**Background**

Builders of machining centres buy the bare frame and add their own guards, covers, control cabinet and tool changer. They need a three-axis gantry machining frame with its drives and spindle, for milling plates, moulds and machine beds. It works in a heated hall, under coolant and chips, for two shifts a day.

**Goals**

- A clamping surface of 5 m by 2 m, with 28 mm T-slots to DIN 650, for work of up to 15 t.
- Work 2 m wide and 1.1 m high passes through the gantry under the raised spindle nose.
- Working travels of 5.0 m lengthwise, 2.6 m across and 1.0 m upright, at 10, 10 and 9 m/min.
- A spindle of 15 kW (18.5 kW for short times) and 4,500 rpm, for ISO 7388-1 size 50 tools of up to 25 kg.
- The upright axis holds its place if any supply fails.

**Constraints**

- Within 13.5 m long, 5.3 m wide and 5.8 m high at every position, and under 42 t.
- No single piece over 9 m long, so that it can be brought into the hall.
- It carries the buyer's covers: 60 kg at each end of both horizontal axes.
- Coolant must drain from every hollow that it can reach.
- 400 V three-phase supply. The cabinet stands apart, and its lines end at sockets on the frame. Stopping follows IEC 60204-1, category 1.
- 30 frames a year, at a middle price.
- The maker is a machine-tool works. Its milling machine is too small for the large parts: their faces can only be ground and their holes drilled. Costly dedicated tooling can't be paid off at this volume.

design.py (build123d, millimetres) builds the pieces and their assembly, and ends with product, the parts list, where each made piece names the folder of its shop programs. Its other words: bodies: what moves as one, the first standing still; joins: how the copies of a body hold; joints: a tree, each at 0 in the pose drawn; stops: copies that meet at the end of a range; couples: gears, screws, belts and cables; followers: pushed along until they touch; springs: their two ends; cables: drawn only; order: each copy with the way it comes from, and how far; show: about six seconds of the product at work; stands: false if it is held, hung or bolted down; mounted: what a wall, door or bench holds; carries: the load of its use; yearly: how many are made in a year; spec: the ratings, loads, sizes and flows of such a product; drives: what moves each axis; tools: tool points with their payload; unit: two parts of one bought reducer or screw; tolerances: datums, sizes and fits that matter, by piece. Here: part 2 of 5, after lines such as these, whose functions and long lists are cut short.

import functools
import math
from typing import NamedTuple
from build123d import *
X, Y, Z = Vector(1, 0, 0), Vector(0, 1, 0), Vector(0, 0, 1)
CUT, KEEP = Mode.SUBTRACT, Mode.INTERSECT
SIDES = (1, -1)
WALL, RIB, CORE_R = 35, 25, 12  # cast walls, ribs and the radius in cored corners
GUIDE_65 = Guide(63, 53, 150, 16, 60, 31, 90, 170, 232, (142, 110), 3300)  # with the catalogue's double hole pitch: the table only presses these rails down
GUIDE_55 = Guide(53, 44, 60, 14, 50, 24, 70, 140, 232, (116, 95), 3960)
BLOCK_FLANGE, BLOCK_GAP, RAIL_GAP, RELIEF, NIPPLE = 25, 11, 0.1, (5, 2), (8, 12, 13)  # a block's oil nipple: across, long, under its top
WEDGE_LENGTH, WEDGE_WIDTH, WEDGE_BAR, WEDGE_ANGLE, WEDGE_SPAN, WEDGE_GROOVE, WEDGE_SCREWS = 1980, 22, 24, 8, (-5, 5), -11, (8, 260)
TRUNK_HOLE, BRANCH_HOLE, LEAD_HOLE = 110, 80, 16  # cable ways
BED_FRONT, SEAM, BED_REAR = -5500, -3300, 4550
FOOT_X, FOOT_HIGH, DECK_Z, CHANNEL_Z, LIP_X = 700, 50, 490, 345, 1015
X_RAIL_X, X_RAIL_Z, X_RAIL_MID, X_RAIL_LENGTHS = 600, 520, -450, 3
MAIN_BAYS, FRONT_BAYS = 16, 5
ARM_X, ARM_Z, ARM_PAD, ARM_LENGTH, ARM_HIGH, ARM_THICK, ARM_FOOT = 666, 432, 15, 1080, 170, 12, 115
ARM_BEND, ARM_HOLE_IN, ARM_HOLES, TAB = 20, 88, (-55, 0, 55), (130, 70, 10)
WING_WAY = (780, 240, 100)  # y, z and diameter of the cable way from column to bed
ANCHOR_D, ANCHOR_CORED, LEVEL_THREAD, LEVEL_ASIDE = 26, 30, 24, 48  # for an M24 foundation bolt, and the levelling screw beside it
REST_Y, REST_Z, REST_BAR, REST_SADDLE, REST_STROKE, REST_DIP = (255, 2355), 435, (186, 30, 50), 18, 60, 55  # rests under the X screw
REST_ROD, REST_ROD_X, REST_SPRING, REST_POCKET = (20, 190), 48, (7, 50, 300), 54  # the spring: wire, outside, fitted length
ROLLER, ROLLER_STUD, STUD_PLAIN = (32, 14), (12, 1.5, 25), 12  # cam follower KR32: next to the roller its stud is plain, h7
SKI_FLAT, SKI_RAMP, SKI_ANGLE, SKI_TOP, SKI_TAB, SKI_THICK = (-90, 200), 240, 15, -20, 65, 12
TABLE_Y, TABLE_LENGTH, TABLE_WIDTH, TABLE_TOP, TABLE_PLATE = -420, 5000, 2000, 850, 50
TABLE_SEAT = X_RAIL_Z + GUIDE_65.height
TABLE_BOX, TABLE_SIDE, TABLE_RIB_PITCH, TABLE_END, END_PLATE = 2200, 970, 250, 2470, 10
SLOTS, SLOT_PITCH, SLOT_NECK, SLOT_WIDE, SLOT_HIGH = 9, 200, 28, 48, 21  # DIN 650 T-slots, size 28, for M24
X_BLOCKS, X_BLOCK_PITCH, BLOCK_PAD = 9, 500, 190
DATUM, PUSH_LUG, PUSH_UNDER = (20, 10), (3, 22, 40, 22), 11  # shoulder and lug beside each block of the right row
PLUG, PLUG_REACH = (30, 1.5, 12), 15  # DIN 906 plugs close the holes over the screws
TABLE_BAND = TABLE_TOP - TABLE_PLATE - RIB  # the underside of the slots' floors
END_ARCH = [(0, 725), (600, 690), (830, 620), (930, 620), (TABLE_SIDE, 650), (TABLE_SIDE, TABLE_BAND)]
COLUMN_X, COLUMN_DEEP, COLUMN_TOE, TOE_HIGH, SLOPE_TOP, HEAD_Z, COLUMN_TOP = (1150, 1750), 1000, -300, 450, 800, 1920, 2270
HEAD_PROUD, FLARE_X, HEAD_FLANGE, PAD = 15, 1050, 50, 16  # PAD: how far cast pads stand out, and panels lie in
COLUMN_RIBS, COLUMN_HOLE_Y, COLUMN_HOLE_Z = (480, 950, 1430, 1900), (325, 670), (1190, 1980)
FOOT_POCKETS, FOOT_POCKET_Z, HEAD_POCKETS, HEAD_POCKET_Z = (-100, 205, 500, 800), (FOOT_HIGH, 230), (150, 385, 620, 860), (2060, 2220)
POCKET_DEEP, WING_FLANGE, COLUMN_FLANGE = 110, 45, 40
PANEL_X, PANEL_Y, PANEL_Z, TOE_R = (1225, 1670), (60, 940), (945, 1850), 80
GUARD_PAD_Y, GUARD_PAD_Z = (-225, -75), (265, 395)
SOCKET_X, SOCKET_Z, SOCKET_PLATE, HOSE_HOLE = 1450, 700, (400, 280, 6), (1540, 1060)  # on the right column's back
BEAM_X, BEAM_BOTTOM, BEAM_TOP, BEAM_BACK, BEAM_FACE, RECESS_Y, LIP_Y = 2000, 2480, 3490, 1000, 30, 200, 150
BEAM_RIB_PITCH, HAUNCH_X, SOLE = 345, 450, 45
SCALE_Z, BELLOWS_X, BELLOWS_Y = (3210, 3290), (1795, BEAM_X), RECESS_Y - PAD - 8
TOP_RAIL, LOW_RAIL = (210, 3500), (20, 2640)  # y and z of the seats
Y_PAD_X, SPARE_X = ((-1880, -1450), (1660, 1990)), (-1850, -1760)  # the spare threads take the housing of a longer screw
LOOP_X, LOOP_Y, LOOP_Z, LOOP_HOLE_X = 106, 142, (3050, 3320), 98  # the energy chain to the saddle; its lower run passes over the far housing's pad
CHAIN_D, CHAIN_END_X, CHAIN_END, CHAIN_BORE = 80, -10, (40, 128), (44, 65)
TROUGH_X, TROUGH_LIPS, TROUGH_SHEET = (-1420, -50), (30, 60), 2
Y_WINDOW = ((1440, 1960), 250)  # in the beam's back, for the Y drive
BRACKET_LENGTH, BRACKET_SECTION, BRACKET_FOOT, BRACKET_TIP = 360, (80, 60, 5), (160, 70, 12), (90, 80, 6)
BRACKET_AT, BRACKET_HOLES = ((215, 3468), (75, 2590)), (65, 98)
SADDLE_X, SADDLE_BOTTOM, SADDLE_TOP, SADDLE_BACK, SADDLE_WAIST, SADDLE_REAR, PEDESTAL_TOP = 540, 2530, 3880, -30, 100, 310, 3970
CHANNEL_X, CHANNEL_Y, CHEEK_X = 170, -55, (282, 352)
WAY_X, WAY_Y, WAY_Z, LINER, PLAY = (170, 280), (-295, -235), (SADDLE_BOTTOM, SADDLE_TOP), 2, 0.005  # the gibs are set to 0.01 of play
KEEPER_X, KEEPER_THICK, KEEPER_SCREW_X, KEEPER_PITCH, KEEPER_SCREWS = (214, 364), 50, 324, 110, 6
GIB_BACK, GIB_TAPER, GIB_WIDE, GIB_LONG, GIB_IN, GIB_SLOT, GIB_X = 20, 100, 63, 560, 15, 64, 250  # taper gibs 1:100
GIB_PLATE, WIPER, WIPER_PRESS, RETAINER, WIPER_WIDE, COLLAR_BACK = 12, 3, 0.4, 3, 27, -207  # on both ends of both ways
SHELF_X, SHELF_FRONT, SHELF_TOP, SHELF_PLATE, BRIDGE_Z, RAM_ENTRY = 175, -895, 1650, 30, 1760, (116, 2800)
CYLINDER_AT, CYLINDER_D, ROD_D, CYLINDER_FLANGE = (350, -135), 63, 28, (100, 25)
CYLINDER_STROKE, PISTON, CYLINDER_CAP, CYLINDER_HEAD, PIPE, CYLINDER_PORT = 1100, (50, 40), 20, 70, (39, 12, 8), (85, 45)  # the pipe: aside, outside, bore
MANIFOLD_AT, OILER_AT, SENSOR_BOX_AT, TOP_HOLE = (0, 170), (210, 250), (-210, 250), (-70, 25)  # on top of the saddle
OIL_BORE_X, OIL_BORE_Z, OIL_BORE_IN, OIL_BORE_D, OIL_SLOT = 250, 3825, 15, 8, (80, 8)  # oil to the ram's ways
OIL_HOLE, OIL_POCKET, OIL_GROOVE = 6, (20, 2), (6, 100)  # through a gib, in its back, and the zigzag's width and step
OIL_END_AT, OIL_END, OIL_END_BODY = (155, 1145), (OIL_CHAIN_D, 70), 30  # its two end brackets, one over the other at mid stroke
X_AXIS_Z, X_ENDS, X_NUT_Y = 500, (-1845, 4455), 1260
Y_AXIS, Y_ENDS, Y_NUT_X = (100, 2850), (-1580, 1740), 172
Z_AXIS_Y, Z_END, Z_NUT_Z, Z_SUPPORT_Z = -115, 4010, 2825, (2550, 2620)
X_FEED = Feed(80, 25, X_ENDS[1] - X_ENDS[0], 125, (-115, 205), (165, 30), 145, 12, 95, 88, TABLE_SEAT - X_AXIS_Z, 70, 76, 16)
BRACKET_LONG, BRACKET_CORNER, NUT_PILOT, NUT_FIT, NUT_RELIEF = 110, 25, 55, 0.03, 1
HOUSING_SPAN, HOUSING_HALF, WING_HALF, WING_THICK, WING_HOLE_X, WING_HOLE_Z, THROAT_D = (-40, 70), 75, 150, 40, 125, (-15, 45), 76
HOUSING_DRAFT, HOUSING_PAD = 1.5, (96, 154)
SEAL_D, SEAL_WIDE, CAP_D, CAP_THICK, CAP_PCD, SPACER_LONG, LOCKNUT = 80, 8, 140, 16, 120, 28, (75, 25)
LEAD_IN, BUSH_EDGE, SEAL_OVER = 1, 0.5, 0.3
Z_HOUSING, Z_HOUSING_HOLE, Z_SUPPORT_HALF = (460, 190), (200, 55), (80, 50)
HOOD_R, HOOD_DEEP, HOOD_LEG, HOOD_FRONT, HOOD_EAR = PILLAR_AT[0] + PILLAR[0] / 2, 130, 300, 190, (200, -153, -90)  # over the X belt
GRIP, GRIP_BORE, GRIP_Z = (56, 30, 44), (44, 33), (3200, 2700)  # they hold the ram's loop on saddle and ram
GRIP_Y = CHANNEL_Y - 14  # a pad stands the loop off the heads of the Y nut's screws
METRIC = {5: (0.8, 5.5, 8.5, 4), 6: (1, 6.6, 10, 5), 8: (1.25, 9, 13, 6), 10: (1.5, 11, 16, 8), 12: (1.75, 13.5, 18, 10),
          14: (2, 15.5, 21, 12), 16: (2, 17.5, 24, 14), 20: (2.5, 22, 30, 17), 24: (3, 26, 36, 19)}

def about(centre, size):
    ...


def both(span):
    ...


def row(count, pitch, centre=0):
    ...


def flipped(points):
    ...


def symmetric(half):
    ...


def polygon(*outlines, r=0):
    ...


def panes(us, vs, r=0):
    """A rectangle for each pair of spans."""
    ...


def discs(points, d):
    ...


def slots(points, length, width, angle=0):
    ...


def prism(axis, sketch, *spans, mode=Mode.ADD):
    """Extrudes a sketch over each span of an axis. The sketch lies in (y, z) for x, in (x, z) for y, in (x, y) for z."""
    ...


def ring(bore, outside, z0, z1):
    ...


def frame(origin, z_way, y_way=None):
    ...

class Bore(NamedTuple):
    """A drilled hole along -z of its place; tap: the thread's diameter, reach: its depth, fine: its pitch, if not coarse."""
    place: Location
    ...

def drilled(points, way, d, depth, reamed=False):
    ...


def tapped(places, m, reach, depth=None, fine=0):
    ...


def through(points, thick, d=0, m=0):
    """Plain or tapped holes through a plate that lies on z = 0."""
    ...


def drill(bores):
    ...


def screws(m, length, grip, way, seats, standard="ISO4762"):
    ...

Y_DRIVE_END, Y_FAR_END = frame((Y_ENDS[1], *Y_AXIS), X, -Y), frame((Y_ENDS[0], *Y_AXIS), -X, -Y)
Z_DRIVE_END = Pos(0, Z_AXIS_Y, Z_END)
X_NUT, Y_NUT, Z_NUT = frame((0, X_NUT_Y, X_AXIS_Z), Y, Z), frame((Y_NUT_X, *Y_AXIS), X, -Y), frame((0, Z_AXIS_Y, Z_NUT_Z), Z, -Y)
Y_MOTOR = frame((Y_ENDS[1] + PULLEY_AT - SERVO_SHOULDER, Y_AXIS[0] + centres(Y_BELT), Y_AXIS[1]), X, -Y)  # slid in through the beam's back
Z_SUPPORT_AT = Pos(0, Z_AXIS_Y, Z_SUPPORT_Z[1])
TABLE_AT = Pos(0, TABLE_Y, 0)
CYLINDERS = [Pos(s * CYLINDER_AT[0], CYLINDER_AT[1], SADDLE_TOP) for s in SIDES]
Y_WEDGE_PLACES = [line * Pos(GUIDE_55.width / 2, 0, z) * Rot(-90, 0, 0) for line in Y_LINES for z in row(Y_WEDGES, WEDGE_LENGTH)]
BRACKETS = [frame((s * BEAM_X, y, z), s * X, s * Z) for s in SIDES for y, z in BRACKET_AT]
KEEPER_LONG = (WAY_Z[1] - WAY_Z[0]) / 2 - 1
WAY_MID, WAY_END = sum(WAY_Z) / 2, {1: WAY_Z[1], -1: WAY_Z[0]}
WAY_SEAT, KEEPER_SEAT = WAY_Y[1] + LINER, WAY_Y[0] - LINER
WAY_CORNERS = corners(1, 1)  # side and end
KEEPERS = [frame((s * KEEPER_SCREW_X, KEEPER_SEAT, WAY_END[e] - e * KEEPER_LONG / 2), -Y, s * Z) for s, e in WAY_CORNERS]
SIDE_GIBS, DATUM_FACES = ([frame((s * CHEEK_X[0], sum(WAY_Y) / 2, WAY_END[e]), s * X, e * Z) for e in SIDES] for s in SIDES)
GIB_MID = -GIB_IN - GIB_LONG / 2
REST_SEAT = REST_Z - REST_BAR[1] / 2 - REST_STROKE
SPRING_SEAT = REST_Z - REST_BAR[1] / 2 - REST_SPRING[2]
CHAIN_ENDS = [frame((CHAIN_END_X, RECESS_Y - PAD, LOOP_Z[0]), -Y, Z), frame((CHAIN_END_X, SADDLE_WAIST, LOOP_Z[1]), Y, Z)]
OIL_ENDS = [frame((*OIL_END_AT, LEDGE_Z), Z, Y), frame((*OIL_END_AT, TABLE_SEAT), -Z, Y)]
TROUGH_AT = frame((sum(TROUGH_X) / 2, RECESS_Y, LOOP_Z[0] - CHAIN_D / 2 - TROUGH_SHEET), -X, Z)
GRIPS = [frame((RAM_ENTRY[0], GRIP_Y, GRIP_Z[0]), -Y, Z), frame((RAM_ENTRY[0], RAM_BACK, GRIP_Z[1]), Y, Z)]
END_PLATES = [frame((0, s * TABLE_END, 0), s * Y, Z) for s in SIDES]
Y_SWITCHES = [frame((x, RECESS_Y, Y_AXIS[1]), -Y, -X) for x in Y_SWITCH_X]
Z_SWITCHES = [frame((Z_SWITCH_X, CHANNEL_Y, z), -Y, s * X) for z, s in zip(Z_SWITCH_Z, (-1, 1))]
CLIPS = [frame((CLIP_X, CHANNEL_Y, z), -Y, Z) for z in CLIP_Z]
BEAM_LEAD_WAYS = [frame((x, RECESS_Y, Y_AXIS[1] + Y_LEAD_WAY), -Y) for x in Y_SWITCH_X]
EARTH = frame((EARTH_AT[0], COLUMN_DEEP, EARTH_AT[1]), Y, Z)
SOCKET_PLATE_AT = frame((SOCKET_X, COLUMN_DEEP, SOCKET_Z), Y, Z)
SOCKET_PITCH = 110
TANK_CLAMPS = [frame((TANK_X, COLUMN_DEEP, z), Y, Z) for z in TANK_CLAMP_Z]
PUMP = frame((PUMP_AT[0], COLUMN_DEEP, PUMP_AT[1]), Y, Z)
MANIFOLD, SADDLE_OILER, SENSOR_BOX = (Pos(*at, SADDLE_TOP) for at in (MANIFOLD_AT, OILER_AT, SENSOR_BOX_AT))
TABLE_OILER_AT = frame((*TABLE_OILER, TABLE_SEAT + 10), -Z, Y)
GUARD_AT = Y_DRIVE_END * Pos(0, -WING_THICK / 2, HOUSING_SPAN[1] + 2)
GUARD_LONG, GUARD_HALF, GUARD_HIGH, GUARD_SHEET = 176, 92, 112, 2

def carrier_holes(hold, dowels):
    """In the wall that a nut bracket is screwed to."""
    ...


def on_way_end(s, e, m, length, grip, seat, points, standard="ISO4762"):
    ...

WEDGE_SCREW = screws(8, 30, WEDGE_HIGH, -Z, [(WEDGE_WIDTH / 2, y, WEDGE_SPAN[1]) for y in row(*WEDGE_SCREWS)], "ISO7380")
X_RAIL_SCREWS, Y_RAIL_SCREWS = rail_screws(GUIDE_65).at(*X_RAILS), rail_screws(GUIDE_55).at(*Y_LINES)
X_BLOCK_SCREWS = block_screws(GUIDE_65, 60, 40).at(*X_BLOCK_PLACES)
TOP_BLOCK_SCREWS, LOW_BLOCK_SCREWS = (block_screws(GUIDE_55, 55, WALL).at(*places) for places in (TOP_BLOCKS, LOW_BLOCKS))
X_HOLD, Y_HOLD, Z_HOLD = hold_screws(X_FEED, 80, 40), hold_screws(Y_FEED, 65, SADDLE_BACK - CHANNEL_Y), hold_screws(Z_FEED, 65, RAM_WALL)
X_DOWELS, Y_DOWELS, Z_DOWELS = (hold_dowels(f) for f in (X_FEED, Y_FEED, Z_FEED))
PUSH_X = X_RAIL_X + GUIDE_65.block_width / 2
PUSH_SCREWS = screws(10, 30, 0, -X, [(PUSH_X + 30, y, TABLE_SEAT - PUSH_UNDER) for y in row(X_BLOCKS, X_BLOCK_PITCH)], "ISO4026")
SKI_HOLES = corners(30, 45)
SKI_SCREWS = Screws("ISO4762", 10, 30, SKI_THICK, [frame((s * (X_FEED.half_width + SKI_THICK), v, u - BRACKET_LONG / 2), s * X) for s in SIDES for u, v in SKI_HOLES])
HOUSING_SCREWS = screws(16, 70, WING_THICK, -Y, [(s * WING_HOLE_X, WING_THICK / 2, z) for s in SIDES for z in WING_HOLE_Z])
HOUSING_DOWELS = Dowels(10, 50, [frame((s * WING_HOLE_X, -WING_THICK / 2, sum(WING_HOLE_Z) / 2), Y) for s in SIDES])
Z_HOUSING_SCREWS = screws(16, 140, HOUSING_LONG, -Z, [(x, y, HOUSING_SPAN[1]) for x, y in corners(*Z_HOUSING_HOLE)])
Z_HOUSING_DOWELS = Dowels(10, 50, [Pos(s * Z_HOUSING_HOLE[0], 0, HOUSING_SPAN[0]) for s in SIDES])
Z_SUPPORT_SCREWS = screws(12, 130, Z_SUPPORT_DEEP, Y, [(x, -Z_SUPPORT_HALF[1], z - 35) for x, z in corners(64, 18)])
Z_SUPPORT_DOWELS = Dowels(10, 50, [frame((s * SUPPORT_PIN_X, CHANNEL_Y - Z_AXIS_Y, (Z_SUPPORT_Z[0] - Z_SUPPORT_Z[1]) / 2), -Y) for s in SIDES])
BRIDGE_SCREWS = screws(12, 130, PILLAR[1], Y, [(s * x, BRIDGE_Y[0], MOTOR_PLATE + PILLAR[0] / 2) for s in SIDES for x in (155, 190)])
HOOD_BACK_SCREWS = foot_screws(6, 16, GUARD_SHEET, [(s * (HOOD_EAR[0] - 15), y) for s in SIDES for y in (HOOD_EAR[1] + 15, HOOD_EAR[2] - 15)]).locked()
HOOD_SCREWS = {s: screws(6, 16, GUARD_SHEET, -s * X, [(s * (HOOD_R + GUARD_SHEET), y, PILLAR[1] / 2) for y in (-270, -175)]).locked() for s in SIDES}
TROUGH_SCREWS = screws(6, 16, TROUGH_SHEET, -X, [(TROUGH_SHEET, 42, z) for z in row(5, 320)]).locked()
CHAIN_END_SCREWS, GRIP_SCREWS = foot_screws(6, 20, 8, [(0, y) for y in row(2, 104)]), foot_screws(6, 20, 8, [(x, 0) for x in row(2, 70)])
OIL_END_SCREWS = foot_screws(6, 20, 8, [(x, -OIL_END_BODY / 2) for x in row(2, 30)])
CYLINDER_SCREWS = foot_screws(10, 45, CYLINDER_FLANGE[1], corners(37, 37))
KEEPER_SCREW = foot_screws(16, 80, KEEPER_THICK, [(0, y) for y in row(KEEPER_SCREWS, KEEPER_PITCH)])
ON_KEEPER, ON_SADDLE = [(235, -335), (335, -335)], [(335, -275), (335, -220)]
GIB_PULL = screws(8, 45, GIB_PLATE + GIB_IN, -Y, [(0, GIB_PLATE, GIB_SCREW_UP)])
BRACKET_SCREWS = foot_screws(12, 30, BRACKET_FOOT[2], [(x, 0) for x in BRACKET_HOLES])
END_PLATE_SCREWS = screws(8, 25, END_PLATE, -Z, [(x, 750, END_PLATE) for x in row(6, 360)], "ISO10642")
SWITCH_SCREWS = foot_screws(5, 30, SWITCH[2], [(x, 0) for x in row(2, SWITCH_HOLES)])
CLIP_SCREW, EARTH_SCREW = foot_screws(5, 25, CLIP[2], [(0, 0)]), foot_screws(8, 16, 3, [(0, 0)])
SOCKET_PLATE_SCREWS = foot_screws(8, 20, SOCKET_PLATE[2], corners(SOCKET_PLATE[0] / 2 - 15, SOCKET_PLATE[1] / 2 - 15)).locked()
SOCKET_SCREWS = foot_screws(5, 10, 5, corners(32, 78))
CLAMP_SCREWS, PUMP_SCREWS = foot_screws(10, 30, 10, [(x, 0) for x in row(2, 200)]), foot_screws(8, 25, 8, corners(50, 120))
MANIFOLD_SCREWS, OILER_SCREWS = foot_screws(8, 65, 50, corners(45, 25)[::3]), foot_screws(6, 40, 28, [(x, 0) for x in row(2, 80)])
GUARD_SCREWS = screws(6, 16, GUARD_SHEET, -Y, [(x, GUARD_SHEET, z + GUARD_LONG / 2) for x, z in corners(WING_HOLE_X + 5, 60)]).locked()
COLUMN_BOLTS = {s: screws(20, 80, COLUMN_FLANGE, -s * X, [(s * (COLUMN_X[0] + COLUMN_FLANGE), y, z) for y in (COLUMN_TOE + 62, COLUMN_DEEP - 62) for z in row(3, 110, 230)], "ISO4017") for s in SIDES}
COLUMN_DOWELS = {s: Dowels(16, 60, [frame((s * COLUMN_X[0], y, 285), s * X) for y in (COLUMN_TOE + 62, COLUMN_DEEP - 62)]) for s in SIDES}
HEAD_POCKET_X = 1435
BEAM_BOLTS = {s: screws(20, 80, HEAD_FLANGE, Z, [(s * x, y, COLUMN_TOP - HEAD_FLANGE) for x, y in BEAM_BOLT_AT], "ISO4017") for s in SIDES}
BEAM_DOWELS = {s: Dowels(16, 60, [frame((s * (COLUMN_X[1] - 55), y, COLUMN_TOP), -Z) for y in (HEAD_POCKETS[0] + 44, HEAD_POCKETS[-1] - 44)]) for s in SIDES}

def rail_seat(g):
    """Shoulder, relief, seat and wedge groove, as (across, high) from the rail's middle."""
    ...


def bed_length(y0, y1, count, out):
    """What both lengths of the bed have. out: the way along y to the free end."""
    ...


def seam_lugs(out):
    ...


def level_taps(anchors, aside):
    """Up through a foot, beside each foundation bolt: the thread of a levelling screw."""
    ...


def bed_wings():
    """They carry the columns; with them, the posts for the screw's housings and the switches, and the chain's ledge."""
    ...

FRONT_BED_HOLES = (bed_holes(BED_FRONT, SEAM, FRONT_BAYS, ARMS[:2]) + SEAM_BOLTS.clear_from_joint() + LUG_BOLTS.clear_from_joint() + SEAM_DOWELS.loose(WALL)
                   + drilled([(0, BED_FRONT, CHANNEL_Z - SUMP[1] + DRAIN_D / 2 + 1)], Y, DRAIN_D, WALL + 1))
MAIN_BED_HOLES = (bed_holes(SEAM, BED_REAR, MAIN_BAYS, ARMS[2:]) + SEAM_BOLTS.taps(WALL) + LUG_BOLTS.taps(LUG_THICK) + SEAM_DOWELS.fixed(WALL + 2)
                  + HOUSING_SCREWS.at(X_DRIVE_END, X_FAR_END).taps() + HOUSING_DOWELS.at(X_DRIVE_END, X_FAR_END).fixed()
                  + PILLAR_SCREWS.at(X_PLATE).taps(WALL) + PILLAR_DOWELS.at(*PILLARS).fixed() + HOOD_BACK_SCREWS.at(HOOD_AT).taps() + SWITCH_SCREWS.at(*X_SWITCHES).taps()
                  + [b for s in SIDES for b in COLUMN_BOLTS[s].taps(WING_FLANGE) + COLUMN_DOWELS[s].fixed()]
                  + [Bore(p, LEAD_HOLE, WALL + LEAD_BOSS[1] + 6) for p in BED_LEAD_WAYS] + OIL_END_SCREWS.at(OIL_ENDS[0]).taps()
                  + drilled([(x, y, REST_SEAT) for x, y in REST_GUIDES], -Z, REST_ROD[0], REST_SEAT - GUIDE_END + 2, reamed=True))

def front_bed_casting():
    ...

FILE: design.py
def main_bed_casting():
    with BuildPart() as bed:
        add([bed_length(SEAM, BED_REAR, MAIN_BAYS, 1), seam_lugs(1), bed_wings()])
        prism("x", discs([WING_WAY[:2]], WING_WAY[2]), (-RIB, COLUMN_X[0]), mode=CUT)
        prism("z", discs([(s * 330, -2675) for s in SIDES], 90), (DECK_Z - WALL - 10, DECK_Z), mode=CUT)  # lifting holes
        prism("z", discs([(0, y) for y in REST_Y], REST_POCKET), (SPRING_SEAT, REST_SEAT), mode=CUT)
        prism("y", discs([(0, SPRING_SEAT + 16)], 30), *[(y, y + REST_POCKET) for y in REST_Y], mode=CUT)  # drains the spring's pocket
    return bed.part


def drilled_casting(casting, bores):
    with BuildPart() as piece:
        add(casting)
        drill(bores)
    return piece.part


def make_front_bed():
    return drilled_casting(front_bed_casting(), FRONT_BED_HOLES)


def make_main_bed():
    return drilled_casting(main_bed_casting(), MAIN_BED_HOLES)


def make_cover_arm():
    """Carries a telescopic way cover beyond the bed's end. Origin: the heel of the bend."""
    t, r = ARM_THICK, ARM_BEND
    with BuildPart() as arm:
        with BuildSketch() as section:
            Polygon((0, 0), (0, ARM_LENGTH), (-t, ARM_LENGTH), (-t, t), (-ARM_FOOT, t), (-ARM_FOOT, 0), align=None)
            fillet(section.vertices().sort_by_distance((-t, t))[0], r)
            fillet(section.vertices().sort_by_distance((0, 0))[0], r + t)
        extrude(amount=ARM_HIGH / 2, both=True)
        prism("y", discs([(-ARM_HOLE_IN, z) for z in ARM_HOLES], METRIC[12][1]), (0, t), mode=CUT)
    return arm.part


def plate(size, r, holes=(), d=0, shift=0):
    with BuildPart() as piece:
        with BuildSketch():
            with Locations((shift, 0)):
                RectangleRounded(size[0], size[1], r)
            if holes:
                with Locations(*holes):
                    Circle(d / 2, mode=CUT)
        extrude(amount=size[2])
    return piece.part


def make_arm_tab():
    return plate(TAB, 15)


def make_rail_wedge():
    """Presses a rail against its shoulder. Origin: the rail's edge on its seat."""
    low, high = WEDGE_SPAN
    top = WEDGE_WIDTH + (high - low) * math.tan(math.radians(WEDGE_ANGLE))
    with BuildPart() as wedge:
        prism("y", polygon([(0, low), (WEDGE_WIDTH, low), (top, high), (0, high)]), about(0, WEDGE_LENGTH - 4))
        drill(WEDGE_SCREW.clear())
    return wedge.part


STUD_SEATS = [frame((s * REST_BAR[0] / 2, 0, 0), s * X) for s in SIDES]
REST_HOLES = (drilled([(s * REST_ROD_X, -REST_BAR[1] / 2, 0) for s in SIDES], Y, REST_ROD[0], REST_BAR[1] + 2, reamed=True)
              + [Bore(p, ROLLER_STUD[0], STUD_PLAIN + 0.5, reamed=True) for p in STUD_SEATS]
              + tapped([p * Pos(0, 0, -STUD_PLAIN) for p in STUD_SEATS], ROLLER_STUD[0], ROLLER_STUD[2] - STUD_PLAIN + 2.5, fine=ROLLER_STUD[1]))


def rest_outline():
    half, high, r = REST_BAR[0] / 2, REST_BAR[1] / 2, X_FEED.d / 2 + 0.1
    centre = X_AXIS_Z - X_FEED.d / 2 - REST_Z + r
    horn = centre - math.sqrt(r ** 2 - REST_SADDLE ** 2)
    with BuildSketch() as outline:
        Polygon(*symmetric([(half, -high), (half, high), (REST_SADDLE + 10, high), (REST_SADDLE + 2, horn)]), align=None)
        fillet([v for v in outline.vertices() if abs(v.Y - high) < 1e-6 and abs(v.X) < half - 1], 12)
        with Locations((0, centre)):
            Circle(r, mode=CUT)
    return outline.sketch


def make_screw_rest():
    """Bearing bronze, on which the X screw's oiled lands slide. Its spring bears a third of the screw's weight, 850 N; the skis dip it under the nut. Origin: between its rollers"""
    with BuildPart() as rest:
        prism("z", rest_outline(), about(0, REST_BAR[2]))
        drill(REST_HOLES)
    return rest.part


ROD_PRESS, ROD_RUN = REST_ROD[0] + 0.03, REST_ROD[0] - 0.04


def make_rest_rod():
    """Pressed into the rest from below; it slides in the bed. Origin: its top"""
    long, seat = REST_ROD[1], REST_BAR[1]
    return revolved([(0, 0), (ROD_PRESS - 2 * LEAD_IN, 0), (ROD_PRESS, -LEAD_IN), (ROD_PRESS, -seat), (ROD_RUN, -seat), (ROD_RUN, LEAD_IN - long), (ROD_RUN - 2 * LEAD_IN, -long), (0, -long)])


def make_rest_spring():
    wire, outside, fitted = REST_SPRING
    return revolved(ring(outside - 2 * wire, outside, 0, fitted))


SKI_BORES = through(SKI_HOLES, SKI_THICK, METRIC[SKI_SCREWS.m][1])


def make_cam_ski():
    """Runs over a rest's roller ahead of the nut. Origin: beside the screw's axis, at the bracket's middle"""
    low = REST_Z + ROLLER[0] / 2 - REST_DIP - X_AXIS_Z
    tip, (a, b), half = low + SKI_RAMP * math.tan(math.radians(SKI_ANGLE)), SKI_FLAT, BRACKET_LONG / 2
    outline = [(a, low), (b, low), (b + SKI_RAMP, tip), (b + SKI_RAMP, SKI_TOP), (half, SKI_TOP), (half, SKI_TAB), (-half, SKI_TAB), (-half, SKI_TOP),
               (a - SKI_RAMP, SKI_TOP), (a - SKI_RAMP, tip)]
    with BuildPart() as ski:
        prism("z", polygon(outline, r=8), (0, SKI_THICK))
        drill(SKI_BORES)
    return ski.part


# ---------------------------------------------------------------- table
TABLE_FLOOR, TABLE_CEILING = TABLE_SEAT + 10, TABLE_TOP - TABLE_PLATE
TABLE_RIBS = row(2 * (TABLE_BOX // TABLE_RIB_PITCH) + 1, TABLE_RIB_PITCH)
TABLE_BAYS = row(TABLE_LENGTH // TABLE_RIB_PITCH, TABLE_RIB_PITCH)
TABLE_SCREWS = [s.at(TABLE_AT.inverse()) for s in (X_BLOCK_SCREWS, X_HOLD.at(X_NUT))]
TABLE_DOWELS = X_DOWELS.at(TABLE_AT.inverse() * X_NUT)
PLUG_PLACES = [Pos(p.position.X, p.position.Y, TABLE_TOP) for s in (*TABLE_SCREWS, TABLE_DOWELS) for p in s.places]
PUSH_TAPS = tapped([frame((PUSH_X + sum(PUSH_LUG[:2]), *tuple(p.position)[1:]), X) for p in PUSH_SCREWS.places], PUSH_SCREWS.m, PUSH_LUG[1] + 3)
TABLE_HOLES = (tapped(PLUG_PLACES, PLUG[0], PLUG_REACH, TABLE_PLATE + 1, PLUG[1]) + TABLE_SCREWS[0].clear_from_joint() + carrier_holes(TABLE_SCREWS[1], TABLE_DOWELS)
               + PUSH_TAPS + END_PLATE_SCREWS.at(*END_PLATES).taps() + OILER_SCREWS.at(TABLE_OILER_AT).taps() + OIL_END_SCREWS.at(TABLE_AT.inverse() * OIL_ENDS[1]).taps())
DATUM_X = X_RAIL_X - GUIDE_65.block_width / 2
NUT_PAD_Y = X_NUT_Y - TABLE_Y - BRACKET_LONG / 2
OIL_PAD = (about(OIL_END_AT[0], OIL_END[0] + 6), about(OIL_END_AT[1] - TABLE_Y, OIL_END[1] + 6))


def table_casting():
    """Origin: on the floor under the table's middle."""
    side = [(TABLE_SIDE - 40, TABLE_FLOOR), (TABLE_SIDE, TABLE_FLOOR + 30), (TABLE_SIDE, TABLE_CEILING)]
    room = [(TABLE_SIDE - 50, TABLE_FLOOR + 30), (TABLE_SIDE - 30, TABLE_FLOOR + 50), (TABLE_SIDE - 30, TABLE_CEILING)]
    neck, wide, root = SLOT_NECK / 2, SLOT_WIDE / 2, TABLE_TOP - SLOT_NECK
    tee = symmetric([(neck, TABLE_TOP), (neck, root), (wide, root), (wide, root - SLOT_HIGH)])
    blocks = row(X_BLOCKS, X_BLOCK_PITCH)
    inner = [y for y in TABLE_BAYS if abs(y) < TABLE_BOX - 100]
    with BuildPart() as table:
        prism("y", polygon(symmetric(side)), about(0, 2 * TABLE_BOX))
        prism("y", polygon(symmetric(room)), about(0, 2 * TABLE_BOX - 60), mode=CUT)
        prism("y", panes(both((TABLE_SIDE - 30, TABLE_SIDE)), [(TABLE_FLOOR + 30, TABLE_CEILING)]), *both((TABLE_BOX, TABLE_END)))
        prism("y", polygon(symmetric(END_ARCH)), *both((TABLE_END - 30, TABLE_END)))
        prism("y", panes([about(x, 100) for x in row(SLOTS, SLOT_PITCH)], [(TABLE_BAND, TABLE_CEILING)]), about(0, 2 * TABLE_END - 60))
        prism("y", panes([about(0, 2 * TABLE_SIDE)], [(TABLE_BAND, TABLE_CEILING)]), *both((TABLE_END - 30, TABLE_LENGTH / 2)))
        prism("y", polygon(symmetric(room)), *[about(y, RIB) for y in TABLE_RIBS])
        prism("y", panes(both(about(X_RAIL_X, RIB)), [(TABLE_FLOOR + 30, TABLE_CEILING - RIB)]), about(0, 2 * TABLE_BOX - 60))
        prism("z", panes([about(0, TABLE_WIDTH)], [about(0, TABLE_LENGTH)]), (TABLE_CEILING, TABLE_TOP))
        prism("y", polygon(*[[(x + u, z) for u, z in tee] for x in row(SLOTS, SLOT_PITCH)]), about(0, TABLE_LENGTH), mode=CUT)
        prism("z", panes(both(about(X_RAIL_X, BLOCK_PAD)), [about(y, BLOCK_PAD) for y in blocks]), (TABLE_SEAT, TABLE_FLOOR))
        prism("z", panes([(DATUM_X - DATUM[0], DATUM_X)], [about(y, BLOCK_PAD) for y in blocks]), (TABLE_SEAT - DATUM[1], TABLE_FLOOR))
        prism("z", panes([(DATUM_X, DATUM_X + RELIEF[0])], [about(y, BLOCK_PAD) for y in blocks]), (TABLE_SEAT, TABLE_SEAT + RELIEF[1]), mode=CUT)
        prism("z", panes([(PUSH_X + PUSH_LUG[0], PUSH_X + sum(PUSH_LUG[:2]))], [about(y, PUSH_LUG[2]) for y in blocks]), (TABLE_SEAT - PUSH_LUG[3], TABLE_FLOOR))
        prism("z", panes([about(0, 2 * X_FEED.half_width + 10)], [about(NUT_PAD_Y, BRACKET_LONG + 10)]), (TABLE_SEAT, TABLE_FLOOR))
        prism("z", panes(OIL_PAD[:1], OIL_PAD[1:]), (TABLE_SEAT, TABLE_FLOOR))  # pad for the chain's end
        windows = [about(y, 130) for y in inner] + both((TABLE_BOX - 140, TABLE_BOX - 50))
        prism("z", panes(both((220, 460)) + both((740, 880)), windows, 30), (TABLE_FLOOR, TABLE_FLOOR + 30), mode=CUT)  # core windows
        prism("x", discs([(y, 730) for y in TABLE_BAYS], 70), *both((TABLE_SIDE - 30, TABLE_SIDE)), mode=CUT)
    return table.part


def make_table():
    return drilled_casting(table_casting(), TABLE_HOLES)


def make_table_end_plate():
    with BuildPart() as end:
        prism("z", polygon(symmetric(END_ARCH)), (0, END_PLATE))
        drill(END_PLATE_SCREWS.clear())
    return end.part


# ---------------------------------------------------------------- columns
def column_holes(s):
    outer = [(s * (COLUMN_X[1] - 55), y, 0) for y in FOOT_POCKETS]
    ends = [(s * sum(COLUMN_X) / 2, y, 0) for y in (COLUMN_TOE + 55, COLUMN_DEEP - 55)]
    return (COLUMN_BOLTS[s].clear_from_joint() + COLUMN_DOWELS[s].loose(COLUMN_FLANGE) + BEAM_BOLTS[s].clear_from_joint() + BEAM_DOWELS[s].loose(HEAD_FLANGE)
            + drilled(outer + ends, Z, ANCHOR_D, FOOT_HIGH + 1) + level_taps(outer, Y * LEVEL_ASIDE) + level_taps(ends, s * X * LEVEL_ASIDE))


LEFT_COLUMN_HOLES = column_holes(-1)
RIGHT_COLUMN_HOLES = (column_holes(1) + SOCKET_PLATE_SCREWS.at(SOCKET_PLATE_AT).taps() + CLAMP_SCREWS.at(*TANK_CLAMPS).taps() + PUMP_SCREWS.at(PUMP).taps()
                      + EARTH_SCREW.at(EARTH).taps())
RISER_X, RISER_Y = (1280, 1580), (610, 830)  # the cable way up the column


def right_column_casting():
    x0, x1 = COLUMN_X
    mid, under = (x0 + x1) / 2, COLUMN_TOP - HEAD_FLANGE
    outline = [(COLUMN_TOE, 0), (COLUMN_DEEP, 0), (COLUMN_DEEP, HEAD_Z), (0, HEAD_Z), (0, SLOPE_TOP), (COLUMN_TOE, TOE_HIGH)]
    head = [(x0 - HEAD_PROUD, HEAD_Z), (x1 + HEAD_PROUD, HEAD_Z), (x1 + HEAD_PROUD, COLUMN_TOP), (FLARE_X, COLUMN_TOP), (FLARE_X, under), (x0 - HEAD_PROUD, 2090)]
    room = [(COLUMN_TOE + WALL, FOOT_HIGH), (COLUMN_DEEP - WALL, FOOT_HIGH), (COLUMN_DEEP - WALL, HEAD_Z), (WALL, HEAD_Z), (WALL, SLOPE_TOP - 13), (COLUMN_TOE + WALL, TOE_HIGH - 13)]
    head_room = [(x0 + RIB, HEAD_Z - 7), (x1 - RIB, HEAD_Z - 7), (x1 - RIB, under), (FLARE_X + 38, under), (x0 + RIB, 2105)]
    inside = (x0 + WALL, x1 - WALL)
    ends = [(COLUMN_TOE, COLUMN_TOE + POCKET_DEEP), (COLUMN_DEEP - POCKET_DEEP, COLUMN_DEEP)]
    head_ends = [(-HEAD_PROUD - 8, POCKET_DEEP), (COLUMN_DEEP - POCKET_DEEP, COLUMN_DEEP + HEAD_PROUD)]
    pockets = [([(x1 - POCKET_DEEP, x1)], [about(y, 150) for y in FOOT_POCKETS], FOOT_POCKET_Z),
               ([about(mid, 150)], ends, FOOT_POCKET_Z),
               ([(x0 + COLUMN_FLANGE, x0 + 175)], ends, (FOOT_HIGH + 10, 395)),
               ([(x1 - POCKET_DEEP, x1 + HEAD_PROUD)], [about(y, 135) for y in HEAD_POCKETS], HEAD_POCKET_Z),
               ([about(HEAD_POCKET_X, 140)], head_ends, HEAD_POCKET_Z)]
    with BuildSketch() as side:
        Polygon(*outline, align=None)
        fillet([v for v in side.vertices() if 0 < v.Y < HEAD_Z - 1], TOE_R)
    with BuildPart() as column:
        prism("x", side.sketch, COLUMN_X)
        prism("y", polygon(head), (-HEAD_PROUD, COLUMN_DEEP + HEAD_PROUD))
        prism("x", polygon(room, r=CORE_R), inside, mode=CUT)
        prism("y", polygon(head_room, r=CORE_R), (RIB, COLUMN_DEEP - RIB), mode=CUT)
        prism("z", panes([inside], [(RIB, COLUMN_DEEP - RIB)]), *[about(z, RIB) for z in COLUMN_RIBS[1:]])
        prism("z", panes([inside], [(COLUMN_TOE + 50, COLUMN_DEEP - RIB)]), about(COLUMN_RIBS[0], RIB))
        prism("z", panes([inside], [about(COLUMN_DEEP / 2, RIB)]), (COLUMN_RIBS[0], COLUMN_RIBS[-1]))
        for xs, ys, zs in pockets:  # the walls of the bolt pockets
            walls = panes([(max(a - RIB, x0 + 10), min(b + RIB, x1 - 10)) for a, b in xs],
                          [(max(a - RIB, 10 if zs[0] > HEAD_Z else COLUMN_TOE + 10), min(b + RIB, COLUMN_DEEP - 10)) for a, b in ys])
            prism("z", walls, (zs[0] - RIB, zs[1] + RIB))
        prism("z", panes([(FLARE_X, x1 + HEAD_PROUD)], [(-HEAD_PROUD - 8, 0)]), (under, COLUMN_TOP))
        for xs, ys, zs in pockets:
            prism("z", panes(xs, ys), zs, mode=CUT)
        prism("z", panes([RISER_X], [(170, 390), RISER_Y], 50), (0, COLUMN_TOP), mode=CUT)  # core windows in floor, ribs and top
        prism("x", discs([(y, z) for y in COLUMN_HOLE_Y for z in COLUMN_HOLE_Z], 80), (x0 - HEAD_PROUD, x1 + HEAD_PROUD), mode=CUT)
        prism("x", discs([WING_WAY[:2]], WING_WAY[2]), (x0, x0 + WALL), mode=CUT)
        prism("y", panes([PANEL_X], [PANEL_Z], 40), (0, PAD), mode=CUT)
        prism("x", panes([PANEL_Y], [PANEL_Z], 40), (x0, x0 + PAD / 2), mode=CUT)
        prism("x", panes([GUARD_PAD_Y], [GUARD_PAD_Z]), (x1, x1 + PAD))  # pad for a guard
        prism("y", panes([about(SOCKET_X, SOCKET_PLATE[0] - 70)], [about(SOCKET_Z, SOCKET_PLATE[1] - 70)], 20), (COLUMN_DEEP - WALL, COLUMN_DEEP), mode=CUT)
        prism("y", discs([HOSE_HOLE], TRUNK_HOLE), (COLUMN_DEEP - WALL, COLUMN_DEEP), mode=CUT)
    return column.part


def left_column_casting():
    return mirror(right_column_casting(), Plane.YZ)


def make_right_column():
    return drilled_casting(right_column_casting(), RIGHT_COLUMN_HOLES)


def make_left_column():
    return drilled_casting(left_column_casting(), LEFT_COLUMN_HOLES)


# ---------------------------------------------------------------- beam
TOP_SEAT = [(TOP_RAIL[0] + u, TOP_RAIL[1] + h) for u, h in rail_seat(GUIDE_55)]
LOW_SEAT = [(LOW_RAIL[0] - h, LOW_RAIL[1] - u) for u, h in rail_seat(GUIDE_55)]
BEAM_OUTLINE = [(BEAM_FACE, BEAM_BOTTOM), (BEAM_BACK, BEAM_BOTTOM), (BEAM_BACK, BEAM_TOP), (TOP_SEAT[-1][0], BEAM_TOP), *TOP_SEAT[::-1], (LIP_Y, TOP_SEAT[0][1]),
                (LIP_Y, 3365), (RECESS_Y, 3365), (RECESS_Y, 2770), (120, 2690), (LOW_SEAT[0][0], 2690), *LOW_SEAT, (BEAM_FACE, LOW_SEAT[-1][1])]
BEAM_ROOM = [(65, BEAM_BOTTOM + WALL), (BEAM_BACK - WALL, BEAM_BOTTOM + WALL), (BEAM_BACK - WALL, BEAM_TOP - WALL), (185, BEAM_TOP - WALL), (185, 3400),
             (RECESS_Y + WALL, 3400), (RECESS_Y + WALL, 2755), (135, 2655), (65, 2655)]
BEAM_RIBS = [-1725] + row(9, BEAM_RIB_PITCH)  # the last bay on the right is the Y motor's
Y_PAD_Y = Y_AXIS[0] + WING_THICK / 2
BEAM_HOLES = (Y_RAIL_SCREWS.taps() + WEDGE_SCREW.at(*Y_WEDGE_PLACES).taps() + HOUSING_SCREWS.at(Y_DRIVE_END, Y_FAR_END).taps()
              + HOUSING_DOWELS.at(Y_DRIVE_END, Y_FAR_END).fixed() + GUARD_SCREWS.at(GUARD_AT).taps() + BRACKET_SCREWS.at(*BRACKETS).taps()
              + BRIDGE_SCREWS.at(Y_MOTOR).taps(WALL) + SWITCH_SCREWS.at(*Y_SWITCHES).taps() + TROUGH_SCREWS.at(TROUGH_AT).taps() + CHAIN_END_SCREWS.at(CHAIN_ENDS[0]).taps()
              + tapped([frame((x, Y_PAD_Y, Y_AXIS[1] + s * WING_HOLE_X), -Y) for x in SPARE_X for s in SIDES], HOUSING_SCREWS.m, 33)
              + [Bore(p, LEAD_HOLE, WALL + 1) for p in BEAM_LEAD_WAYS]
              + [b for s in SIDES for b in BEAM_BOLTS[s].taps() + BEAM_DOWELS[s].fixed()])

def beam_casting():
    x1, sole = COLUMN_X[1] + HEAD_PROUD, COLUMN_TOP + SOLE
    foot = [(FLARE_X, COLUMN_TOP), (x1, COLUMN_TOP), (x1, BEAM_BOTTOM), (HAUNCH_X, BEAM_BOTTOM), (FLARE_X, 2300)]
    foot_room = [(FLARE_X + 70, sole), (x1 - WALL, sole), (x1 - WALL, BEAM_BOTTOM + 40), (HAUNCH_X - 10, BEAM_BOTTOM + 40)]
    between = (BEAM_FACE + WALL, BEAM_BACK - WALL)
    windows = row(10, BEAM_RIB_PITCH)
    with BuildPart() as beam:
        prism("x", polygon(BEAM_OUTLINE), about(0, 2 * BEAM_X))
        prism("y", polygon(foot, flipped(foot)), (BEAM_FACE, BEAM_BACK))
        prism("z", panes(both((FLARE_X, x1)), [(-HEAD_PROUD, COLUMN_DEEP + HEAD_PROUD)]), (COLUMN_TOP, sole))
        prism("x", polygon(BEAM_ROOM, r=CORE_R), about(0, 2 * (BEAM_X - WALL)), mode=CUT)
        prism("y", polygon(foot_room, flipped(foot_room)), between, mode=CUT)
        prism("x", polygon(BEAM_ROOM), *[about(x, RIB) for x in BEAM_RIBS])
        prism("x", panes([(380, 880)], [(2680, 3300)], 120), about(0, 2 * (BEAM_X - WALL)), mode=CUT)  # windows in the ribs
        prism("z", panes([about(s * 1500, 160) for s in SIDES], [RISER_Y], 50), (COLUMN_TOP, sole), mode=CUT)
        prism("y", panes([about(x, 200) for x in windows[:-1]], [(2660, 3120)], 50), (BEAM_BACK - WALL, BEAM_BACK), mode=CUT)
        prism("y", panes([Y_WINDOW[0]], [about(Y_AXIS[1], Y_WINDOW[1])], 50), (BEAM_BACK - WALL, BEAM_BACK), mode=CUT)
        prism("z", slots([(x, 815) for x in windows], 220, 110), (BEAM_TOP - WALL, BEAM_TOP), mode=CUT)
        prism("z", slots([(s * 1850, 815) for s in SIDES], 140, 110), (BEAM_TOP - WALL, BEAM_TOP), mode=CUT)
        prism("z", panes(both((800, 1050)), [(305, 550)], 15), (BEAM_TOP, BEAM_TOP + PAD))  # levelling pads
        prism("y", panes([about(0, 2 * BEAM_X)], [SCALE_Z]), (RECESS_Y - PAD, RECESS_Y))  # seat for a linear scale
        prism("y", panes(both(BELLOWS_X), [(3365, BEAM_TOP)]), (LIP_Y - PAD, LIP_Y))  # pads for the bellows' frames
        prism("y", panes(both(BELLOWS_X), [SCALE_Z]), (BELLOWS_Y, RECESS_Y))
        prism("y", panes([(1860, BEAM_X)], [(3130, SCALE_Z[0])]), (BELLOWS_Y, RECESS_Y))
        prism("y", panes(Y_PAD_X, [(Y_AXIS[1] + a, Y_AXIS[1] + b) for a, b in both(HOUSING_PAD)]), (Y_PAD_Y, RECESS_Y))
        prism("y", discs([(s * 985, 3080) for s in SIDES] + [(LOOP_HOLE_X, LOOP_Z[0])], TRUNK_HOLE), (RECESS_Y, RECESS_Y + WALL), mode=CUT)
        prism("y", panes([about(CHAIN_END_X, CHAIN_END[0] + 6)], [about(LOOP_Z[0], CHAIN_END[1] + 6)]), (RECESS_Y - PAD, RECESS_Y))  # pad for the chain's end
        prism("y", panes([(1855, 1945)], [about(Y_AXIS[1], 170)], 20), (RECESS_Y - 20, RECESS_Y + WALL), mode=CUT)  # for the belt
        prism("x", discs([(550, 2860), (820, 2860), (670, 3190)], 110), *both((BEAM_X - WALL, BEAM_X)), mode=CUT)
        prism("x", discs([(235, 2600)], 70), *both((BEAM_X - WALL, BEAM_X)), mode=CUT)
    return beam.part


def make_beam():
    return drilled_casting(beam_casting(), BEAM_HOLES)


def make_bracket_foot():
    return plate(BRACKET_FOOT, 8, [(x, 0) for x in BRACKET_HOLES], METRIC[BRACKET_SCREWS.m][1], (BRACKET_FOOT[0] - BRACKET_SECTION[0]) / 2 - 5)


def make_bracket_bar():
    """A channel that carries the beam's bellows past its end; its back lies at y = 0."""
    wide, high, wall = BRACKET_SECTION
    with BuildPart() as bar:
        prism("z", panes([about(0, wide)], [(0, high)]), (0, BRACKET_LENGTH))
        prism("z", panes([about(0, wide - 2 * wall)], [(wall, high)]), (0, BRACKET_LENGTH), mode=CUT)
    return bar.part


def make_bracket_tip():
    return plate(BRACKET_TIP, 6)


GUARD_WING, GUARD_LID = WING_HALF - 2, 85


def make_belt_guard():
    """A hat section over the Y pulley, closed at its outer end by a flap."""
    t, half, high = GUARD_SHEET, GUARD_HALF, GUARD_HIGH
    with BuildPart() as guard:
        with BuildSketch() as hat:
            Polygon(*symmetric([(half - t, high - t), (half - t, 0), (GUARD_WING, 0), (GUARD_WING, t), (half, t), (half, high)]), align=None)
            at = lambda u, v: [p for p in hat.vertices() if abs(abs(p.X) - u) + abs(p.Y - v) < 1e-6]
            fillet(at(half - t, high - t) + at(half, t), t)
            fillet(at(half, high) + at(half - t, 0), 2 * t)
        extrude(amount=GUARD_LONG)
        end = GUARD_LONG + 2 * t + 2
        with BuildSketch(Plane.YZ) as flap:
            Polygon((high, GUARD_LONG), (high, end), (4, end), (4, end - t), (high - t, end - t), (high - t, GUARD_LONG), align=None)
            fillet(flap.vertices().sort_by_distance((high - t, end - t))[0], t)
            fillet(flap.vertices().sort_by_distance((high, end))[0], 2 * t)
        extrude(amount=GUARD_LID, both=True)
        prism("y", discs([(p.position.X, p.position.Z) for p in GUARD_SCREWS.places], 7), (0, t), mode=CUT)
    return guard.part


TROUGH_WIDE = RECESS_Y - LOOP_Y + CHAIN_D / 2 + 2 * TROUGH_SHEET


def make_chain_trough():
    """Carries the energy chain's lower run over the Y screw. Origin: the heel on the beam's face"""
    t, w, (front, back) = TROUGH_SHEET, TROUGH_WIDE, TROUGH_LIPS
    with BuildPart() as trough:
        with BuildSketch() as section:
            Polygon((0, 0), (w, 0), (w, front), (w - t, front), (w - t, t), (t, t), (t, back), (0, back), align=None)
            fillet([v for v in section.vertices() if abs(v.Y - t) < 1e-6], t)
            fillet([v for v in section.vertices() if abs(v.Y) < 1e-6], 2 * t)
        extrude(amount=(TROUGH_X[1] - TROUGH_X[0]) / 2, both=True)
        prism("x", discs([tuple(p.position)[1:] for p in TROUGH_SCREWS.places], 7), (0, t), mode=CUT)
    return trough.part


def hood_outline(r, low):
    with BuildSketch() as outline:
        with BuildLine():
            Polyline((r, 0), (r, -low), (-r, -low), (-r, 0))
            ThreePointArc((-r, 0), (0, r), (r, 0))
        make_face()
    return outline.sketch


def make_hood_band():
    """With its front, the back plate, the pillars and the motor plate it shuts the X belt in"""
    with BuildPart() as band:
        prism("z", hood_outline(HOOD_R + GUARD_SHEET, HOOD_LEG), (GUARD_SHEET, GUARD_SHEET + HOOD_DEEP))
        prism("z", hood_outline(HOOD_R, HOOD_LEG + 1), (GUARD_SHEET, GUARD_SHEET + HOOD_DEEP), mode=CUT)
        prism("x", discs([tuple(p.position)[1:] for p in HOOD_SCREWS[1].places], 7), about(0, 4 * HOOD_R), mode=CUT)
    return band.part


def make_hood_front():
    with BuildPart() as front:
        prism("z", hood_outline(HOOD_R + GUARD_SHEET, HOOD_FRONT), (0, GUARD_SHEET))
    return front.part


def make_hood_back():
    half, low, high = HOOD_EAR
    with BuildPart() as back:
        prism("z", hood_outline(HOOD_R + GUARD_SHEET, -low), (0, GUARD_SHEET))
        prism("z", panes([(-half, half)], [(low, high)], 6), (0, GUARD_SHEET))
        prism("z", discs([(0, 0)], LOCKNUT[0] + 7), (0, GUARD_SHEET), mode=CUT)
        prism("z", discs([tuple(p.position)[:2] for p in HOOD_BACK_SCREWS.places], 7), (0, GUARD_SHEET), mode=CUT)
    return back.part


SOCKET_CUT = (50, 135)
SOCKET_PLATE_TAPS = SOCKET_SCREWS.at(*[Pos(x, 0, SOCKET_PLATE[2]) for x in row(3, SOCKET_PITCH)]).taps(SOCKET_PLATE[2])


def make_socket_plate():
    """Carries the three sockets at which the cabinet's cables and hoses end"""
    with BuildPart() as piece:
        add(plate(SOCKET_PLATE, 10, [tuple(p.position)[:2] for p in SOCKET_PLATE_SCREWS.places], METRIC[8][1]))
        prism("z", panes([about(x, SOCKET_CUT[0]) for x in row(3, SOCKET_PITCH)], [about(0, SOCKET_CUT[1])], 4), (0, SOCKET_PLATE[2]), mode=CUT)
        drill(SOCKET_PLATE_TAPS)
    return piece.part


# ---------------------------------------------------------------- saddle
LOW_BLOCK_Y, TOP_BLOCK_Z = LOW_RAIL[0] - GUIDE_55.height, TOP_RAIL[1] + GUIDE_55.height
SADDLE_PLAN = [(CHANNEL_X, CHANNEL_Y), (CHANNEL_X, WAY_SEAT), (CHEEK_X[0], WAY_SEAT), (CHEEK_X[0], KEEPER_SEAT), (CHEEK_X[1], KEEPER_SEAT), (CHEEK_X[1], -250),
               (405, -250), (520, -160), (SADDLE_X, -160), (SADDLE_X, SADDLE_REAR)]
SADDLE_SIDE = [(KEEPER_SEAT, SADDLE_BOTTOM), (SADDLE_BACK, SADDLE_BOTTOM), (SADDLE_BACK, 3000), (SADDLE_WAIST, 3170), (SADDLE_WAIST, TOP_BLOCK_Z), (SADDLE_REAR, TOP_BLOCK_Z),
               (SADDLE_REAR, SADDLE_TOP), (KEEPER_SEAT, SADDLE_TOP)]
SADDLE_TOWER = [(200, -203), (305, -203), (325, -222), (395, -222), (510, -130), (510, LOW_BLOCK_Y - WALL), (200, LOW_BLOCK_Y - WALL)]
SADDLE_ROOM = [(-25, 3056), (70, 3180), (70, TOP_BLOCK_Z + WALL), (285, TOP_BLOCK_Z + WALL), (285, SADDLE_TOP - 30), (-25, SADDLE_TOP - 30)]
CHEEK_THICK = CHEEK_X[1] - CHEEK_X[0]
OIL_INLETS = [Vector(s * OIL_BORE_X, WAY_SEAT + OIL_BORE_IN, SADDLE_TOP) for s in SIDES]
OIL_BORES = (drilled(OIL_INLETS, -Z, OIL_BORE_D, SADDLE_TOP - OIL_BORE_Z + OIL_BORE_D)
             + drilled([(p.X, WAY_SEAT, OIL_BORE_Z) for p in OIL_INLETS], Y, OIL_HOLE, OIL_BORE_IN)
             + [Bore(g * Pos(0, GIB_MID, CHEEK_THICK), OIL_HOLE, CHEEK_THICK + 1) for g in SIDE_GIBS + DATUM_FACES])
SADDLE_HOLES = (LOW_BLOCK_SCREWS.clear_from_joint() + TOP_BLOCK_SCREWS.access(SADDLE_TOP - TOP_BLOCK_Z - WALL, 30) + TOP_BLOCK_SCREWS.clear_from_joint()
                + carrier_holes(Y_HOLD.at(Y_NUT), Y_DOWELS.at(Y_NUT)) + CHAIN_END_SCREWS.at(CHAIN_ENDS[1]).taps() + GRIP_SCREWS.at(GRIPS[0]).taps()
                + KEEPER_SCREW.at(*KEEPERS).taps() + Z_HOUSING_SCREWS.at(Z_DRIVE_END).taps() + Z_HOUSING_DOWELS.at(Z_DRIVE_END).fixed()
                + [b for s, e in WAY_CORNERS for b in on_way_end(s, e, 8, 30, GIB_PLATE, GIB_PLATE, ON_SADDLE).taps()] + OIL_BORES + CLIP_SCREW.at(*CLIPS).taps()
                + Z_SUPPORT_SCREWS.at(Z_SUPPORT_AT).taps(RIB) + Z_SUPPORT_DOWELS.at(Z_SUPPORT_AT).fixed() + CYLINDER_SCREWS.at(*CYLINDERS).taps(30)
                + SWITCH_SCREWS.at(*Z_SWITCHES).taps() + MANIFOLD_SCREWS.at(MANIFOLD).taps() + OILER_SCREWS.at(SADDLE_OILER, SENSOR_BOX).taps())


def gib_back(y):
    """How far a gib's back lies from its face; y: outward from the guide's end."""
    return GIB_BACK + y / GIB_TAPER


def saddle_casting():
    gib_bed = [(CHEEK_X[0] + x, z) for x, z in ((0, WAY_Z[0]), (GIB_BACK, WAY_Z[0]), (gib_back(WAY_Z[0] - WAY_MID), WAY_MID), (GIB_BACK, WAY_Z[1]), (0, WAY_Z[1]))]
    rooms, cylinders = (SADDLE_BOTTOM + 30, SADDLE_TOP - 30), [(s * CYLINDER_AT[0], CYLINDER_AT[1]) for s in SIDES]
    with BuildPart() as saddle:
        prism("z", polygon(symmetric(SADDLE_PLAN)), (SADDLE_BOTTOM, SADDLE_TOP))
        prism("x", polygon(SADDLE_SIDE), about(0, 2 * SADDLE_X), mode=KEEP)
        prism("y", polygon(gib_bed), (KEEPER_SEAT, WAY_SEAT), mode=CUT)
        prism("z", panes([about(-CHEEK_X[0], 2 * RELIEF[0])], [about(WAY_SEAT, 2 * RELIEF[1])]), WAY_Z, mode=CUT)  # relief in the datum's corner
        prism("y", panes(both((235, SADDLE_X)), [(SADDLE_BOTTOM, LOW_RAIL[1] + 90)]), (LOW_BLOCK_Y, SADDLE_BACK), mode=CUT)  # seats of the lower blocks
        prism("z", polygon(SADDLE_TOWER, flipped(SADDLE_TOWER), r=8), rooms, mode=CUT)
        prism("x", polygon(SADDLE_ROOM, r=5), about(0, 2 * CHANNEL_X), *both((200, 510)), mode=CUT)
        prism("y", panes(both((200, 510)), [(3080, rooms[1])]), (LOW_BLOCK_Y - WALL - 10, -10), mode=CUT)
        prism("y", panes(both((200, 510)), [(2760, 3080)]), (LOW_BLOCK_Y - WALL - 10, SADDLE_BACK - 30), mode=CUT)
        prism("z", panes(both((195, 400)), [(-208, 75)]), about(3350, RIB))
        prism("z", discs(cylinders, CYLINDER_D + 5), (3300, SADDLE_TOP), mode=CUT)
        prism("z", slots([(x, y + PIPE[0] - 10) for x, y in cylinders], 40, 20, 90), (3300, SADDLE_TOP), mode=CUT)  # for the cylinders' pipes
        prism("z", panes(both((240, 430)), [(-185, -105)], 25), (SADDLE_BOTTOM, rooms[0]), mode=CUT)  # core windows
        prism("y", panes([about(-40, 160)], [(3410, 3520)], 30), (70, SADDLE_WAIST), mode=CUT)
        prism("z", panes(both((CHANNEL_X + 2, Z_HOUSING[0] / 2 - 2)), [about(Z_AXIS_Y, Z_HOUSING[1] - 10)]), (SADDLE_TOP, PEDESTAL_TOP))
        prism("z", discs([(s * 370, 25) for s in SIDES], 130), (rooms[1], SADDLE_TOP), mode=CUT)
        prism("y", panes([about(RAM_ENTRY[0], GRIP[0] + 34)], [about(GRIP_Z[0], GRIP[1] + 6)]), (GRIP_Y, CHANNEL_Y))
        prism("z", discs([TOP_HOLE], BRANCH_HOLE), (rooms[1], SADDLE_TOP), mode=CUT)
        prism("x", discs([(160, 3755), (-25, 3500), (-30, 3185)], 70), *both((505, SADDLE_X)), mode=CUT)
        prism("y", discs([(s * 460, z) for s in SIDES for z in (2940, 3775)], 84), (-260, -130), mode=CUT)
        prism("y", discs([(p.position.X, p.position.Z) for p in LOW_BLOCK_SCREWS.places], 30), (-260, -140), mode=CUT)  # for the key
        prism("y", discs([(LOOP_HOLE_X, LOOP_Z[1])], TRUNK_HOLE), (CHANNEL_Y, SADDLE_WAIST), mode=CUT)  # cable way
    return saddle.part


def make_saddle():
    return drilled_casting(saddle_casting(), SADDLE_HOLES)


KEEPER_SPAN = (KEEPER_X[0] - KEEPER_SCREW_X, KEEPER_X[1] - KEEPER_SCREW_X)


KEEPER_GROOVE = about(GIB_X - KEEPER_SCREW_X, GIB_SLOT)


def keeper_holes(end):
    """end: the way along y to the end that the gib goes in at."""
    oil = drilled([(GIB_X - KEEPER_SCREW_X, end * (KEEPER_LONG / 2 + GIB_MID), KEEPER_THICK)], -Z, OIL_HOLE, KEEPER_THICK)
    plate = screws(8, 30, GIB_PLATE, -end * Y, [(x - KEEPER_SCREW_X, end * (KEEPER_LONG / 2 + GIB_PLATE), KEEPER_SEAT - y) for x, y in ON_KEEPER])
    return KEEPER_SCREW.clear() + oil + plate.taps()


def make_keeper():
    """Holds the ram's way in the saddle, by a gib in its sloping groove. Origin: on its seat, amid the screws."""
    half = KEEPER_LONG / 2
    with BuildPart() as keeper:
        prism("z", panes([KEEPER_SPAN], [(-half, half)]), (0, KEEPER_THICK))
        prism("x", polygon([(-half, 0), (half, 0), (half, GIB_BACK), (-half, gib_back(-KEEPER_LONG))]), KEEPER_GROOVE, mode=CUT)
        drill(keeper_holes(1))
    return keeper.part


def make_mirrored_keeper():
    return mirror(make_keeper(), Plane.XZ)


GIB_Y = (-GIB_IN - GIB_LONG, -GIB_IN)
GIB_HOLES = (GIB_PULL.taps() + drilled([(0, GIB_MID, gib_back(GIB_MID + OIL_POCKET[0]))], -Z, *OIL_POCKET) + drilled([(0, GIB_MID, 0)], Z, OIL_HOLE, GIB_BACK))
WAY_LINER, GIB_LINER = (100, WAY_Z[1] - WAY_Z[0], LINER), (58, GIB_LONG, LINER)


def make_gib():
    """Backed over its whole length; 1 mm further in takes up 0.01 of play. The dish in its back takes the oil wherever it is set"""
    with BuildPart() as gib:
        prism("x", polygon([(GIB_Y[0], 0), (GIB_Y[1], 0), *[(y, gib_back(y)) for y in GIB_Y[::-1]]]), about(0, GIB_WIDE))
        drill(GIB_HOLES)
    return gib.part


def zigzag(ys, swing):
    """An oil groove that wanders across a liner."""
    middle = [((-1) ** k * swing, y) for k, y in enumerate(ys)]
    return polygon([(x + s * OIL_GROOVE[0] / 2, y) for s in SIDES for x, y in middle[::s]], r=1.5)


def make_way_liner():
    """Its slot takes the oil, and its groove spreads it down the way"""
    top = OIL_BORE_Z - WAY_MID
    with BuildPart() as liner:
        add(plate(WAY_LINER, 3))
        prism("z", slots([(0, top)], *OIL_SLOT), (0, LINER), mode=CUT)
        prism("z", zigzag([top - k * OIL_GROOVE[1] for k in range(13)], 30), (0, LINER), mode=CUT)
    return liner.part


def make_gib_liner():
    """On each gib, and twice on the solid cheek; the oil enters at its groove's middle"""
    with BuildPart() as liner:
        add(plate(GIB_LINER, 3))
        prism("z", zigzag(row(6, OIL_GROOVE[1]), 18), (0, LINER), mode=CUT)
    return liner.part
